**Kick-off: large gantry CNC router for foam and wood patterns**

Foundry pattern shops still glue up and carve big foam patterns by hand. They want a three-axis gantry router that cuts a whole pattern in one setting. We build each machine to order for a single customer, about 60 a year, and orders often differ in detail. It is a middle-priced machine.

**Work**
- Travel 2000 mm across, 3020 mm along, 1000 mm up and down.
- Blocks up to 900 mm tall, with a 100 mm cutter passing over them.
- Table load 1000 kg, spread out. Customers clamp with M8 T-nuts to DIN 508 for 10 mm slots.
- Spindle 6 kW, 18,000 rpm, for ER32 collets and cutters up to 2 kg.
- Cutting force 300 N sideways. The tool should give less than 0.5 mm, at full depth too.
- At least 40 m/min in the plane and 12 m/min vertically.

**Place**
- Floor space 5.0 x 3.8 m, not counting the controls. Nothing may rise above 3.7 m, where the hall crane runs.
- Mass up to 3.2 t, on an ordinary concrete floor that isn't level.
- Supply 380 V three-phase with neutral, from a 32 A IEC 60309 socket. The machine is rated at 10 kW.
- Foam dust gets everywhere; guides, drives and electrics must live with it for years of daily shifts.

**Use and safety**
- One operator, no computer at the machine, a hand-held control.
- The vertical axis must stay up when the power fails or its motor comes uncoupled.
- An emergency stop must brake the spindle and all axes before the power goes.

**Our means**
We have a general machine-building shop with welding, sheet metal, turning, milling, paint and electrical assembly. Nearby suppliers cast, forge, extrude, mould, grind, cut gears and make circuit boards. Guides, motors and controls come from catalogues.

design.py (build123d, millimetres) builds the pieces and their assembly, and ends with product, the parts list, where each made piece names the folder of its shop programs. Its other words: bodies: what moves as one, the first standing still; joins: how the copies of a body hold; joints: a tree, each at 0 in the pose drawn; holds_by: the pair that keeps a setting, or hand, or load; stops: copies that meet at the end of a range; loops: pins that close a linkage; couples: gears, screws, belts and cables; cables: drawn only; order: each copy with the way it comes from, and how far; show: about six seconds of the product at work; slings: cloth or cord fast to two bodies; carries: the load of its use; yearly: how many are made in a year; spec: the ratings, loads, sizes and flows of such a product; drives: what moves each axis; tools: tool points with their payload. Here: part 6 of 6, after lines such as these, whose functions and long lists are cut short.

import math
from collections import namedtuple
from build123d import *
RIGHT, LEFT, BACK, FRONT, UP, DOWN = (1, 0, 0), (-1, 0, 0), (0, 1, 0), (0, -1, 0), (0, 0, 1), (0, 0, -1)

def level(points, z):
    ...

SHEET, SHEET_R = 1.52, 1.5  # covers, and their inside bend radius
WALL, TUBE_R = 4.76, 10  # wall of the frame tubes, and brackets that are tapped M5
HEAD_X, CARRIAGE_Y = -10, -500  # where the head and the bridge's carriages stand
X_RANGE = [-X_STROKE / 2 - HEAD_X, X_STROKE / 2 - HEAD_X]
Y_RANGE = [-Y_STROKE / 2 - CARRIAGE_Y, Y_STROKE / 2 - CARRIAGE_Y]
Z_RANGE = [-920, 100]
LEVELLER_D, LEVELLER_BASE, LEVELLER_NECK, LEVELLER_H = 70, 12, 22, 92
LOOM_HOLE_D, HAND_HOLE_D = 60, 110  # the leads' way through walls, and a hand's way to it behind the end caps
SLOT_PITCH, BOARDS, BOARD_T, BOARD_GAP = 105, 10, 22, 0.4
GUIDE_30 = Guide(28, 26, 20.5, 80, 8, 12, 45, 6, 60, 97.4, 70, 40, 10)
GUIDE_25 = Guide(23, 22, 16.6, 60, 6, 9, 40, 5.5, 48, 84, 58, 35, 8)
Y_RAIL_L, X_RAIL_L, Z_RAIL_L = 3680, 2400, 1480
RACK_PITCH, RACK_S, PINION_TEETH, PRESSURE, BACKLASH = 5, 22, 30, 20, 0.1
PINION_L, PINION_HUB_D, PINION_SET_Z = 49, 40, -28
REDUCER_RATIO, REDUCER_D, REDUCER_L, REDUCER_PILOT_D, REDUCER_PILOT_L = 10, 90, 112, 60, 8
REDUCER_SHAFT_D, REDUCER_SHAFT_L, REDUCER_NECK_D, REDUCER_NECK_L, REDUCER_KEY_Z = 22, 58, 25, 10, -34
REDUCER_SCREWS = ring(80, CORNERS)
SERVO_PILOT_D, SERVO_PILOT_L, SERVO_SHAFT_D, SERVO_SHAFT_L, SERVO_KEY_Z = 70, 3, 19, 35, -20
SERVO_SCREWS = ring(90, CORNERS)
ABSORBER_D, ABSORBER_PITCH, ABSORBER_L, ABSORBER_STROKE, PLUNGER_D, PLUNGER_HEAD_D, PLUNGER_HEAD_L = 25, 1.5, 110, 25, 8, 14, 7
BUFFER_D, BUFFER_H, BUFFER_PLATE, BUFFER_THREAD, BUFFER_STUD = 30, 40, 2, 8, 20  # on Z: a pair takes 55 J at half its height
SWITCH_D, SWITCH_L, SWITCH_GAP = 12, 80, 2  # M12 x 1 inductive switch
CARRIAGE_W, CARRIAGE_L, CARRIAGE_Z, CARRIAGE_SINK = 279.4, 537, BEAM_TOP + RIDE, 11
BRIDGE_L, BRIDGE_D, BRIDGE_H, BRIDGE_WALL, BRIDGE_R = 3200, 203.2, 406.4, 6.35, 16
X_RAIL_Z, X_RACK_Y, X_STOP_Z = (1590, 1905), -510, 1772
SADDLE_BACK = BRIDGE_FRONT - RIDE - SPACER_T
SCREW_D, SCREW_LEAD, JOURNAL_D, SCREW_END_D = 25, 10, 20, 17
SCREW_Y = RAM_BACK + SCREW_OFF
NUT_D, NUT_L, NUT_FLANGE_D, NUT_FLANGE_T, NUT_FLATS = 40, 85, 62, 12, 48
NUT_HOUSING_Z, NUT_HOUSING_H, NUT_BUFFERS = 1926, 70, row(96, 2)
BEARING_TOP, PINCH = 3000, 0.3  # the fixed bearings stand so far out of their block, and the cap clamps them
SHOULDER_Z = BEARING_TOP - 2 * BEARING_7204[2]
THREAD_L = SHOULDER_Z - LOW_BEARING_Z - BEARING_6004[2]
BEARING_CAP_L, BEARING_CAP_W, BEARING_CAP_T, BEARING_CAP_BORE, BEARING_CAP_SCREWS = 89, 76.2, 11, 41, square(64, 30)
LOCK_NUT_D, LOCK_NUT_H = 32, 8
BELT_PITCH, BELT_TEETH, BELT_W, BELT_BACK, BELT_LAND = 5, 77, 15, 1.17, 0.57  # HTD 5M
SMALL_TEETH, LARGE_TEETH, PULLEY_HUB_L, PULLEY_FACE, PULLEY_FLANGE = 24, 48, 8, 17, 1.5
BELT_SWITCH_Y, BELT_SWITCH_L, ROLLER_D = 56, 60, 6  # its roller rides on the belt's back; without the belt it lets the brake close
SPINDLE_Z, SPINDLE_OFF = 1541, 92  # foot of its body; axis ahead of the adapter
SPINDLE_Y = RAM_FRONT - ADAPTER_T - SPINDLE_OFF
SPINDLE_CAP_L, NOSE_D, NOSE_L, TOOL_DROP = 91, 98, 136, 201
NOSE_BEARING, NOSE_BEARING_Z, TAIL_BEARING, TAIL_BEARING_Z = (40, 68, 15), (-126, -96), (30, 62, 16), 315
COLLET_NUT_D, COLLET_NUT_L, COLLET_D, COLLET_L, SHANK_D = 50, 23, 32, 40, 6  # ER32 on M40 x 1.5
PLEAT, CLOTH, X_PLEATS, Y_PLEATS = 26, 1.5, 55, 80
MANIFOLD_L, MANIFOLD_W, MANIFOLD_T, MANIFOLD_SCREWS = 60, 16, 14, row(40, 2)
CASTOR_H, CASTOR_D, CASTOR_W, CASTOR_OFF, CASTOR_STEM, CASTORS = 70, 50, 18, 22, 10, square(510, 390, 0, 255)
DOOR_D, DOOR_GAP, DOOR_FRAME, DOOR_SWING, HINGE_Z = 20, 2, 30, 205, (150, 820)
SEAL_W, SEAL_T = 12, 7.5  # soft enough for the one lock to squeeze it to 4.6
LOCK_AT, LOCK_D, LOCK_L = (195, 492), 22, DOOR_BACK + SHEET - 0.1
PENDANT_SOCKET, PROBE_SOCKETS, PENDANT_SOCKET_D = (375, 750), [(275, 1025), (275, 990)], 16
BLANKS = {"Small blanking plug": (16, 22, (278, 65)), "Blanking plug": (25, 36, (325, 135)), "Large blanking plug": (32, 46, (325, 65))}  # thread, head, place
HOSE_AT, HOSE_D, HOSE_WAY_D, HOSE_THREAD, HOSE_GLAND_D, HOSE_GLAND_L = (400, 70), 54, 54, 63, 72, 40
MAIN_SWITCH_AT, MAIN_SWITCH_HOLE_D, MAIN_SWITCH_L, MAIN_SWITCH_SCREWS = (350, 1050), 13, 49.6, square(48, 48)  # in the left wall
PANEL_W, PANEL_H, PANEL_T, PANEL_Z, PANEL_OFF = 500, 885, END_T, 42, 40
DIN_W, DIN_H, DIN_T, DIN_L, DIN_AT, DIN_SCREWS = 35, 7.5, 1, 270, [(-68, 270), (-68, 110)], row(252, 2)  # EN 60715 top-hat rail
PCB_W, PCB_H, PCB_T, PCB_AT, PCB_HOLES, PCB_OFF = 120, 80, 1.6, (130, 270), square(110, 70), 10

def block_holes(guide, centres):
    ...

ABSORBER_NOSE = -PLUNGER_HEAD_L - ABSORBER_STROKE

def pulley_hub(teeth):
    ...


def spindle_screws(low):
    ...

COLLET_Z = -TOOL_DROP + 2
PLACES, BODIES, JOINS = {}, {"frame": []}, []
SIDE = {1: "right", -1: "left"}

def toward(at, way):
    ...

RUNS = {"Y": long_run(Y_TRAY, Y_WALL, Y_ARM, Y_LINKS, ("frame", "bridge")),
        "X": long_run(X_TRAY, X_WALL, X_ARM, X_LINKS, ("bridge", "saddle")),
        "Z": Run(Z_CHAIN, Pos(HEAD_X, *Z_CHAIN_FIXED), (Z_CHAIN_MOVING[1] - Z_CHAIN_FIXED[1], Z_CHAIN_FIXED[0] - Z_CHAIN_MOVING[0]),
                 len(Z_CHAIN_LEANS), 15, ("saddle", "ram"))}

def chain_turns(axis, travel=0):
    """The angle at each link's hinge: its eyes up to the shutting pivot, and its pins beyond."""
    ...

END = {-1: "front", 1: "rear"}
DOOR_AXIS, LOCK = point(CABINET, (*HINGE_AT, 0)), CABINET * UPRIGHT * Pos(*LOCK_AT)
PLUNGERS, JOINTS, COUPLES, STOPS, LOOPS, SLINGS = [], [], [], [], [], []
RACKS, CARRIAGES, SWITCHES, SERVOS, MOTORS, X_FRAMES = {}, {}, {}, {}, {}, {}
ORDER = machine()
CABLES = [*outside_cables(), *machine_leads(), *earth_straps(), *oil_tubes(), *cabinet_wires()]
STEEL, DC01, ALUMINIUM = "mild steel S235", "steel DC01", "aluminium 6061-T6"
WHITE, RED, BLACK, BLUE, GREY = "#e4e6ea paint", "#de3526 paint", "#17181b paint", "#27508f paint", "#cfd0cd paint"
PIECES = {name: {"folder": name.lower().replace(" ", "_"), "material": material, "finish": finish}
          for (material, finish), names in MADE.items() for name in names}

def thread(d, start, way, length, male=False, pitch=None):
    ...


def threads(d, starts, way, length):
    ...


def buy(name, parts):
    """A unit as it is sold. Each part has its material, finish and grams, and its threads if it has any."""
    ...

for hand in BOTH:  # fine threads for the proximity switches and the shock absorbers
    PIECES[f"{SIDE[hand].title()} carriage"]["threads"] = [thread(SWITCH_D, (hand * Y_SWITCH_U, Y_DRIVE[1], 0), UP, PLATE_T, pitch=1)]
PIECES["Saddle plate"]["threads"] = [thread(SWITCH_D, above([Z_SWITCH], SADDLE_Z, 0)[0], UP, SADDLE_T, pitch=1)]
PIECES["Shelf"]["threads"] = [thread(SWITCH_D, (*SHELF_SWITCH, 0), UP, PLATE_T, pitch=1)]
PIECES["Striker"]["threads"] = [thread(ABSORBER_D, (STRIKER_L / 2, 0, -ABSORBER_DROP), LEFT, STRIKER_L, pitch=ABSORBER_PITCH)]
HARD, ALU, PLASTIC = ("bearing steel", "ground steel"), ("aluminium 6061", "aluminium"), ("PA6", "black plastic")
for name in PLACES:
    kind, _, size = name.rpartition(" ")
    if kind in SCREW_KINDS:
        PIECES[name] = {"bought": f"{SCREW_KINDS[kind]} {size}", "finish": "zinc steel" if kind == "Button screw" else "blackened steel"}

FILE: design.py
PIECES.update({name: {"bought": standard} for name, standard in {
    "Set screw M6x6": "ISO4026 M6x6", "Set screw M5x6": "ISO4026 M5x6", "Jack nut": "ISO4035 M20", "Thin nut M6": "ISO4035 M6", "Nyloc nut M4": "ISO10511 M4",
    "Nut M5": "ISO4032 M5", "Nyloc nut M5": "ISO7040 M5", "Nyloc nut M10": "ISO7040 M10", "Washer M8": "ISO7089 M8",
    "Washer M16": "ISO7089 M16", "Dowel 8x28": "ISO2338 8x28", "Dowel 10x36": "ISO2338 10x36", "Bearing 6004 inner ring": "BEARING 6004",
    "Bearing 6004 outer ring": "BEARING 6004"}.items()})
for name, length, size, grams in (("Y", Y_RAIL_L, 30, 4.47), ("X", X_RAIL_L, 30, 4.47), ("Z", Z_RAIL_L, 25, 3.21)):
    buy(f"profile rail {size}, {length} long", {f"{name} rail": (*HARD, round(grams * length))})
for size, guide, grams in ((30, GUIDE_30, 840), (25, GUIDE_25, 480)):
    buy(f"carriage for profile rail {size}, standard, with end seals", {
        f"Guide block {size}": (*HARD, grams, threads(guide.screw, level(block_holes(guide, [(0, 0)]), guide.top), DOWN, guide.deep)),
        f"Guide seal {size}": ("PA6", "#1f7a4d plastic", 18)})
buy("rack and pinion set, 5 pitch, 22 x 22, 30 teeth, hardened", {
    "Y rack": ("steel C45", "blackened steel", 12300), "X rack": ("steel C45", "blackened steel", 7700),
    "Pinion": ("steel C45", "blackened steel", 420, [thread(6, (PINION_HUB_D / 2, 0, PINION_SET_Z + REDUCER_NECK_L), LEFT, 6.2)])})
buy("planetary reducer 90, 10:1, 50 N m, keyed shaft 22", {
    "Reducer case": (*ALU, 1500, threads(6, level(REDUCER_SCREWS, 0), UP, 14) + threads(6, level(SERVO_SCREWS, REDUCER_L), DOWN, 15)),
    "Reducer carrier": (*HARD, 650), "Reducer sun": (*HARD, 380), "Reducer planet": (*HARD, 110), "Reducer bearing": (*HARD, 130)})
for name, extra in (("Servo", ""), ("Z servo", ", spring brake 24 V 3.2 N m")):
    buy(f"AC servo motor 80, 750 W, 2.39 N m, 3000 rpm, 220 V 4.2 A, 17-bit encoder{extra}", {
        f"{name} case": ("aluminium 6061", "black paint", 620), f"{name} stator": ("electrical steel", "copper", 1150), f"{name} rotor": (*HARD, 720),
        f"{name} bearing": (*HARD, 70), f"{name} encoder": ("PA6", "green plastic", 40), f"{name} cap": (*PLASTIC, 60),
        **({"Z servo brake": ("steel C45", "black paint", 850)} if extra else {})})
buy(f"ball screw and nut 25 x 10, thread {THREAD_L} long, 29 kN", {
    "Ball screw": (*HARD, 4300, [thread(SCREW_D, (0, 0, 0), DOWN, THREAD_L, True, SCREW_LEAD), thread(JOURNAL_D, (0, 0, BEARING_TOP - SHOULDER_Z - 1), UP, BEARING_CAP_T + 1, True, 1)]),
    "Ball nut": (*HARD, 572, [thread(SCREW_D, (0, 0, NUT_FLANGE_T), DOWN, NUT_L, pitch=SCREW_LEAD)])})
buy("angular contact ball bearing 7204, 20 x 47 x 14, sealed", {"Bearing 7204 inner ring": (*HARD, 35), "Bearing 7204 outer ring": (*HARD, 75)})
buy("shaft circlip DIN 471 20 x 1.2, groove 19 x 1.3", {"Circlip": ("spring steel", "blackened steel", 1.3)})
buy("precision lock nut M20x1 with locking screws", {"Lock nut": ("steel C45", "blackened steel", 30, [thread(JOURNAL_D, (0, 0, -1), UP, LOCK_NUT_H + 1, pitch=1)])})
for piece, teeth, d, grams in (("Motor pulley", SMALL_TEETH, SERVO_SHAFT_D, 55), ("Screw pulley", LARGE_TEETH, SCREW_END_D, 250)):
    buy(f"timing pulley HTD 5M, {teeth} teeth, 15 mm belt, bore {d}, keyway", {
        piece: (*ALU, grams, [thread(5, (-pulley_hub(teeth) / 2, 0, PULLEY_HUB_L / 2), RIGHT, (pulley_hub(teeth) - d) / 2)])})
buy(f"timing belt round-tooth 5 mm, 15 wide, endless, {BELT_TEETH * BELT_PITCH} long, {BELT_TEETH} teeth", {"Belt": ("rubber", "black rubber", 20)})
PIECES["Belt"]["flexible"] = True
for size, grams in (("6x6x25", 7), ("5x5x45", 9)):
    buy(f"parallel key DIN 6885 A {size}", {f"Key {size}": ("steel C45", "bright steel", grams)})
buy(f"rubber buffer {BUFFER_D} x {BUFFER_H} M{BUFFER_THREAD}, one stud, 70 Shore A", {
    "Small buffer stud": ("mild steel", "zinc steel", 18, [thread(BUFFER_THREAD, (0, 0, 0), DOWN, BUFFER_STUD, True)]), "Small buffer": ("rubber", "black rubber", 32)})
buy(f"hydraulic shock absorber M25x1.5, stroke {ABSORBER_STROKE}, 136 J, self-compensating", {
    "Shock absorber": ("steel C45", "blackened steel", 290, [thread(ABSORBER_D, (0, 0, ABSORBER_NOSE), DOWN, ABSORBER_L, True, ABSORBER_PITCH)]),
    "Absorber plunger": (*HARD, 25)})
buy("spring-applied brake 24 V 18 W, 5 N m, bore 17 with keyway", {"Screw brake": ("steel C45", "black paint", 480), "Screw brake hub": ("steel C45", "bright steel", 90)})
buy("roller plunger switch M12x1, two NO contacts, 24 V 3 A", {
    "Belt switch": ("brass", "nickel", 40, [thread(SWITCH_D, (0, 0, ROLLER_D / 2 + 1), UP, BELT_SWITCH_L, True, 1)]), "Belt switch roller": (*HARD, 3)})
buy("levelling foot M20 x 70, steel base 70, 20 kN", {
    "Levelling foot": ("mild steel", "zinc steel", 540, [thread(20, (0, 0, LEVELLER_NECK), UP, LEVELLER_H - LEVELLER_NECK, True)])})
buy("self-clinching nut M5", {"Clinch nut": ("mild steel", "zinc steel", 0.7, [thread(5, (0, 0, -0.9), UP, 2.9)])})
buy("inductive proximity switch M12x1, 4 mm, 24 V NPN, normally closed", {
    "Proximity switch": ("brass", "nickel", 45, [thread(SWITCH_D, (0, 0, 0), UP, SWITCH_L - 4, True, 1)])})
for piece, d, pitch, height in (("Switch nut", SWITCH_D, 1, 4), *[(f"Lock nut M{d}", d, 1.5, 5) for d in (16, 22, 25, 32, 63)]):
    buy(f"hex lock nut M{d}x{pitch}", {piece: ("brass", "nickel", d // 2, [thread(d, (0, 0, 0), UP, height, pitch=pitch)])})
buy("air-cooled spindle motor 6 kW, 380 V 12 A, 18000 rpm, ER32", {
    "Spindle body": (*ALU, 6500, threads(8, spindle_screws(False), FRONT, 16)),
    "Spindle foot": ("aluminium 6061", "#3a3b3f paint", 1000, threads(8, spindle_screws(True), FRONT, 16)),
    "Spindle nose": ("steel C45", "blackened steel", 4200), "Spindle stator": ("electrical steel", "copper", 7500),
    "Spindle rotor": ("alloy steel", "blackened steel", 6000, [thread(NOSE_BEARING[0], (0, 0, COLLET_Z + COLLET_L - 29), UP, 14, True, 1.5)]),
    "Spindle nose bearing": (*HARD, 190), "Spindle tail bearing": (*HARD, 200), "Spindle fan": (*PLASTIC, 90), "Spindle cap": ("aluminium 6061", "#2a2b2e paint", 800)})
buy("collet ER32, 6 mm", {"Collet": ("spring steel", "ground steel", 150)})
buy("collet nut ER32, M40x1.5", {"Collet nut": ("alloy steel", "blackened steel", 150, [thread(NOSE_BEARING[0], (0, 0, COLLET_Z + 7), UP, 14, pitch=1.5)])})
buy(f"folding way cover, U section, {Y_PLEATS} pleats", {f"Y bellows {end}": ("fabric", "black fabric", 2600) for end in END.values()})
buy(f"folding way cover, L section, {X_PLEATS} pleats with stiffeners", {f"X bellows {side}": ("fabric", "black fabric", 2000) for side in SIDE.values()})
buy("energy chain 25 x 57, pitch 55", {"Z chain link": (*PLASTIC, 34), "Z chain bar": ("PA6", "#e0a81e plastic", 6)})
buy("energy chain 42 x 69, pitch 100", {"Long chain link": (*PLASTIC, 150)})
for kind, size, grams in (("Z chain", "25 x 57", 40), ("Long chain", "42 x 69", 100)):
    buy(f"end bracket for energy chain {size}, with pins and strain relief", {f"{kind} fixed end": (*PLASTIC, grams)})
    buy(f"end bracket for energy chain {size}, with eyes and strain relief", {f"{kind} moving end": (*PLASTIC, grams)})
buy("oil pump 24 V 20 W with timer and tank 0.8 l", {"Oil pump": ("PA6", "grey plastic", 1400)})
buy("oil manifold with metering valves, up to ten ways", {
    "Oil manifold": ("brass", "brass", 105, threads(6, [(x, 0, 0) for x in MANIFOLD_SCREWS], DOWN, MANIFOLD_T))})
buy(f"flanged elbow for a {HOSE_D} hose, with clamp", {"Hose elbow": (*PLASTIC, 230)})
for name, wall in (("Beam", WALL), ("Bridge", BRIDGE_WALL)):
    buy(f"rubber grommet for a {LOOM_HOLE_D} hole in a {wall} wall", {f"{name} grommet": ("rubber", "black rubber", 8)})
buy("swivel castor 50 x 18, stem M10 x 15, brake, 40 kg", {
    "Castor fork": ("zinc steel", "blackened steel", 109, [thread(CASTOR_STEM, (0, 0, 0), UP, 15, True)]), "Castor wheel": ("rubber", "black rubber", 32)})
buy("weld-on wing hinge, barrel 10, 50 long", {"Hinge pin half": ("mild steel", GREY, 18), "Hinge eye half": ("mild steel", GREY, 11)})
buy("quarter-turn cabinet lock with lever handle and key cylinder", {
    "Lock body": ("zinc", "black paint", 150, [thread(LOCK_D, (0, 0, 0), DOWN, LOCK_L, True, 1.5)]),
    "Lock handle": ("zinc", "black paint", 130, [thread(4, (0, 0, -LOCK_L - 3), UP, 10)])})
buy("ramped tongue for a quarter-turn lock", {"Lock tongue": ("mild steel", "zinc steel", 42)})
buy(f"self-adhesive soft EPDM foam strip {SEAL_W} x {SEAL_T}, semi-closed cells, 2 kPa at 25 %", {"Door seal": ("EPDM foam", "black rubber", 35)})
for name, sold, knob, finish in (("Stop button", "latching emergency stop mushroom for a 22.3 hole, two NC contacts, 24 V 3 A", "head", "red plastic"),
                                 ("Key switch", "key switch for a 22.3 hole, spring return, one NO contact, 24 V 3 A", "barrel", "nickel")):
    buy(sold, {f"{name} body": ("PA6", "#d8b020 plastic", 14, [thread(22, (0, 0, -0.5), DOWN, 12.5, True, 1.5)]), f"{name} {knob}": ("PA6", finish, 14),
               f"{name} contacts": ("PA6", "grey plastic", 32, [thread(22, (0, 0, -SHEET), DOWN, 11, pitch=1.5)])})
buy("main switch 400 V 32 A, 3 poles, for a panel, screws 48 x 48", {
    "Main switch front": ("ABS", "grey plastic", 36), "Main switch body": (*PLASTIC, 170, threads(4, level(MAIN_SWITCH_SCREWS, -SHEET), DOWN, 12))})
buy("axial fan 120 x 120 x 25, 24 V 7 W, 170 m3/h", {"Fan frame": (*PLASTIC, 105), "Fan wheel": (*PLASTIC, 70)})
buy("fan grille 120 with filter", {"Fan grille": (*PLASTIC, 60)})
for piece, sold, d, grams in (("Pendant plug", "pendant socket and angled plug, 12 poles", PENDANT_SOCKET_D, 60),
                              *[(plug, f"blanking plug M{d}x1.5", d, d // 2) for plug, (d, _, _) in BLANKS.items()],
                              ("Probe socket", "panel socket for a touch plate or probe, 4 poles", PENDANT_SOCKET_D, 12),
                              ("Hose gland", "hose gland M63x1.5", HOSE_THREAD, 90)):
    buy(sold, {piece: (*PLASTIC, grams, [thread(d, (0, 0, 0), DOWN, 10, True, 1.5)])})
buy("panel inlet IEC 60309, 3P+N+E, 400 V 32 A", {"Mains inlet": ("PA6", "red plastic", 220)})
buy("hand-held controller pendant, 24 V 2 W", {"Pendant": ("ABS", "black plastic", 450)})
for piece, sold, finish, grams in (
        ("Inverter", "inverter 380 V 7.5 kW 17 A, 0 to 400 Hz, with brake chopper, STO, heat sink and fan", "black", 3600),
        ("Braking resistor", "braking resistor 75 ohm 250 W, 10 kJ a stop, in an aluminium case", "grey", 600),
        ("Mains filter", "mains filter, three phases and neutral, 400 V 30 A", "grey", 1400),
        ("Power supply", "enclosed power supply 230 V to 24 V 6.5 A 150 W", "grey", 480),
        ("Servo drive", "servo drive 230 V 750 W, 4.2 A, 13 A peak, with brake chopper and STO", "black", 1400),
        ("Controller", "motion controller, 4 axes, 24 V 6 W", "blue", 400), ("Main breaker", "circuit breaker, 4 poles, 400 V C25", "white", 480),
        ("Servo breaker", "circuit breaker, 3 poles, 400 V C13", "white", 360), ("Supply breaker", "circuit breaker, 1 pole, 230 V C6", "white", 120),
        ("Contactor", "contactor, 4 poles and a mirror contact, 400 V 32 A, coil 24 V", "grey", 600),
        ("Safety relay", "safety relay, two channels, monitored reset, instant and delayed contacts, 24 V 3 W", "yellow", 350),
        ("Terminal row", "row of 12 two-tier terminals, 800 V 32 A", "grey", 240)):
    buy(sold, {piece: ("ABS", f"{finish} plastic", grams)})
buy(f"DIN rail EN 60715 35 x 7.5, {DIN_L} long", {"DIN rail": ("mild steel", "zinc steel", 92)})
buy(f"hexagon spacer M6 x {PANEL_OFF}", {"Plate spacer": ("mild steel", "zinc steel", 18, [thread(6, (0, 0, 0), UP, PANEL_OFF)])})
buy("hexagon spacer M3 x 10, with stud", {"Board spacer": ("brass", "brass", 2, [thread(3, (0, 0, 0), DOWN, 6, True), thread(3, (0, 0, PCB_OFF), DOWN, 7.5)])})
buy("weld stud M5 x 12, ISO 13918 PT, steel 4.8, copper plated", {"Weld stud": (STEEL, "copper", 1.6, [thread(5, (0, 0, 2), UP, 10, True)])})
buy("earth bar, 11 ways to 10 mm2", {"Earth bar": ("brass", "brass", 165)})
buy("ring terminal M5 for the earth wire", {"Earth tag": ("copper", "tin", 2)})

MOTOR_RATED, MOTOR_PEAK, MOTOR_RPM, EFFICIENCY = 2.39, 7.16, 3000, 0.9
RACK_PEAK = 2 * MOTOR_RATED  # set in the drives of X and Y: the reducers are good for 50 N m


def slide_drive(joint, motor, travel, peak=MOTOR_PEAK):
    """`travel` is what the axis makes in one turn of the motor."""
    newtons = 2000 * math.pi * EFFICIENCY / travel
    return {"joint": joint, "by": MOTORS[motor], "rated": round(MOTOR_RATED * newtons), "peak": round(peak * newtons), "speed": MOTOR_RPM / 60 * travel}


RACK_TRAVEL, SCREW_TRAVEL = RACK_PITCH * PINION_TEETH / REDUCER_RATIO, SCREW_LEAD * SMALL_TEETH / LARGE_TEETH
TOOL = [HEAD_X, SPINDLE_Y, SPINDLE_Z - TOOL_DROP]
SHOW_STEPS = 72


def show_step(step):
    turn = 2 * math.pi * step / SHOW_STEPS
    travel = {"X": round(650 * math.sin(turn)), "Y": round(-450 * (1 - math.cos(turn))), "Z": round(-min(700, 1700 * min(step, SHOW_STEPS - step) / SHOW_STEPS))}
    links = {f"{axis} link {i + 1}": round(now - drawn, 5) for axis in RUNS for i, (now, drawn) in enumerate(zip(chain_turns(axis, travel[axis]), chain_turns(axis)))}
    return {"move": {**travel, "spindle": 110 * step, **links}, "seconds": 0.083, "steady": True}


product = {
    "name": "Raised-beam gantry CNC router",
    "yearly": 60,
    "pieces": PIECES,
    "bodies": BODIES,
    "joins": JOINS,
    "joints": [
        {"name": "Y", "type": "slide", "on": "frame", "moves": "bridge", "at": [0, CARRIAGE_Y, CARRIAGE_Z], "axis": list(BACK), "range": Y_RANGE},
        {"name": "X", "type": "slide", "on": "bridge", "moves": "saddle", "at": [HEAD_X, SADDLE_BACK, X_STOP_Z], "axis": list(RIGHT), "range": X_RANGE},
        {"name": "Z", "type": "slide", "on": "saddle", "moves": "ram", "at": [HEAD_X, SCREW_Y, NUT_HOUSING_Z], "axis": list(UP), "range": Z_RANGE},
        {"name": "spindle", "type": "hinge", "on": "ram", "moves": "spindle", "at": TOOL, "axis": list(DOWN)},
        {"name": "door", "type": "hinge", "on": "frame", "moves": "door", "at": list(DOOR_AXIS), "axis": list(DOWN), "range": [0, DOOR_SWING],
         "holds_by": "hand"},
        {"name": "lock", "type": "hinge", "on": "door", "moves": "lock", "at": list(LOCK.position), "axis": toward(LOCK, UP), "range": [0, 90],
         "holds_by": "hand"},
        *JOINTS],
    "stops": [*STOPS, {"joint": "door", "at": DOOR_SWING, "between": ["Hinge eye half-1", "Cabinet left side-1"]}],
    "loops": LOOPS,
    "couples": COUPLES,
    "slings": SLINGS,
    "drives": [slide_drive("Y", "right Y", RACK_TRAVEL, RACK_PEAK), slide_drive("Y", "left Y", RACK_TRAVEL, RACK_PEAK),
               slide_drive("X", "X", RACK_TRAVEL, RACK_PEAK),
               {**slide_drive("Z", "Z", SCREW_TRAVEL), "brake": True},
               {"joint": "spindle", "by": MOTORS["spindle"], "rated": 3.2, "peak": 4.8, "speed": 18000 * 6}],
    "tools": [{"on": "Collet-1", "at": TOOL, "payload_kg": 2}],  # the user's cutter
    # Supply: 380 V three-phase with neutral, about 20 A at full load: inlet 32 A, main switch, breaker C25, filter, contactor.
    # Stop, category 1: the stop button opens both channels of the safety relay. Its instant contacts tell controller and inverter, which
    #   brake the axes and the spindle (4.5 kJ into the resistor) within 2 s. After 3 s its delayed contacts open the STO inputs of inverter
    #   and drives, the contactor's coil and the Z brakes' supply. It closes again only when the key is turned and let go, and only
    #   if the contactor's mirror contact shows that it had dropped; the same holds when the mains come back.
    # 380 V 17 A: the inverter feeds the spindle (12 A).
    # 230 V through the breaker C13, spread over the phases: four servo drives (4.2 A, 13 A peak) feed the left Y, right Y, X and Z
    #   motors. On X and Y the peak is set to 8.4 A, which the reducers can bear.
    #   Spindle, motors and encoders each have a screened lead of their own, unbroken from the drive through hose and chains.
    #   The Z drive has a braking resistor of its own, which takes what the sinking ram gives back.
    # 24 V 6.5 A from the power supply, which has the breaker C6 ahead of the contactor: controller, pendant, probe sockets, safety
    #   relay, contactor coil, two fans, oil pump, interface board (fuse 1 A) and the Z brakes (fuse 2 A), 3.5 A in all.
    #   The four proximity switches conduct while they see no flag, so that a broken lead reads as a limit; the board takes them to the
    #   controller. Its relay is fed through the safety relay's contacts. At the Z drive's brake output it lifts the motor's brake
    #   (0.5 A, two cores of the motor's lead) and the screw's brake (0.75 A, the brake lead). The belt switch lies in the latter's
    #   line, and its second contact tells the controller.
    # Earth: the bar has one way each for inlet, wall, door, inverter, filter, supply, the four drives and the machine. That goes through
    #   the hose to a stud on the left beam, and a strap through each chain to bridge, saddle and ram; each motor's lead has its earth
    #   core too. Paint and anodising are masked under every tag.
    "cables": CABLES,
    "order": ORDER,
    "show": [show_step(i + 1) for i in range(SHOW_STEPS)],
    "carries": [{"on": [f"Slot board-{i + 1}" for i in range(BOARDS)], "newtons": 10000}],
    "spec": {"grams": 2800000, "volts": 380, "watts": 10000,
             "loads": [{"on": "Collet-1", "newtons": 300, "way": list(way), "at": TOOL} for way in (RIGHT, BACK)]},
}
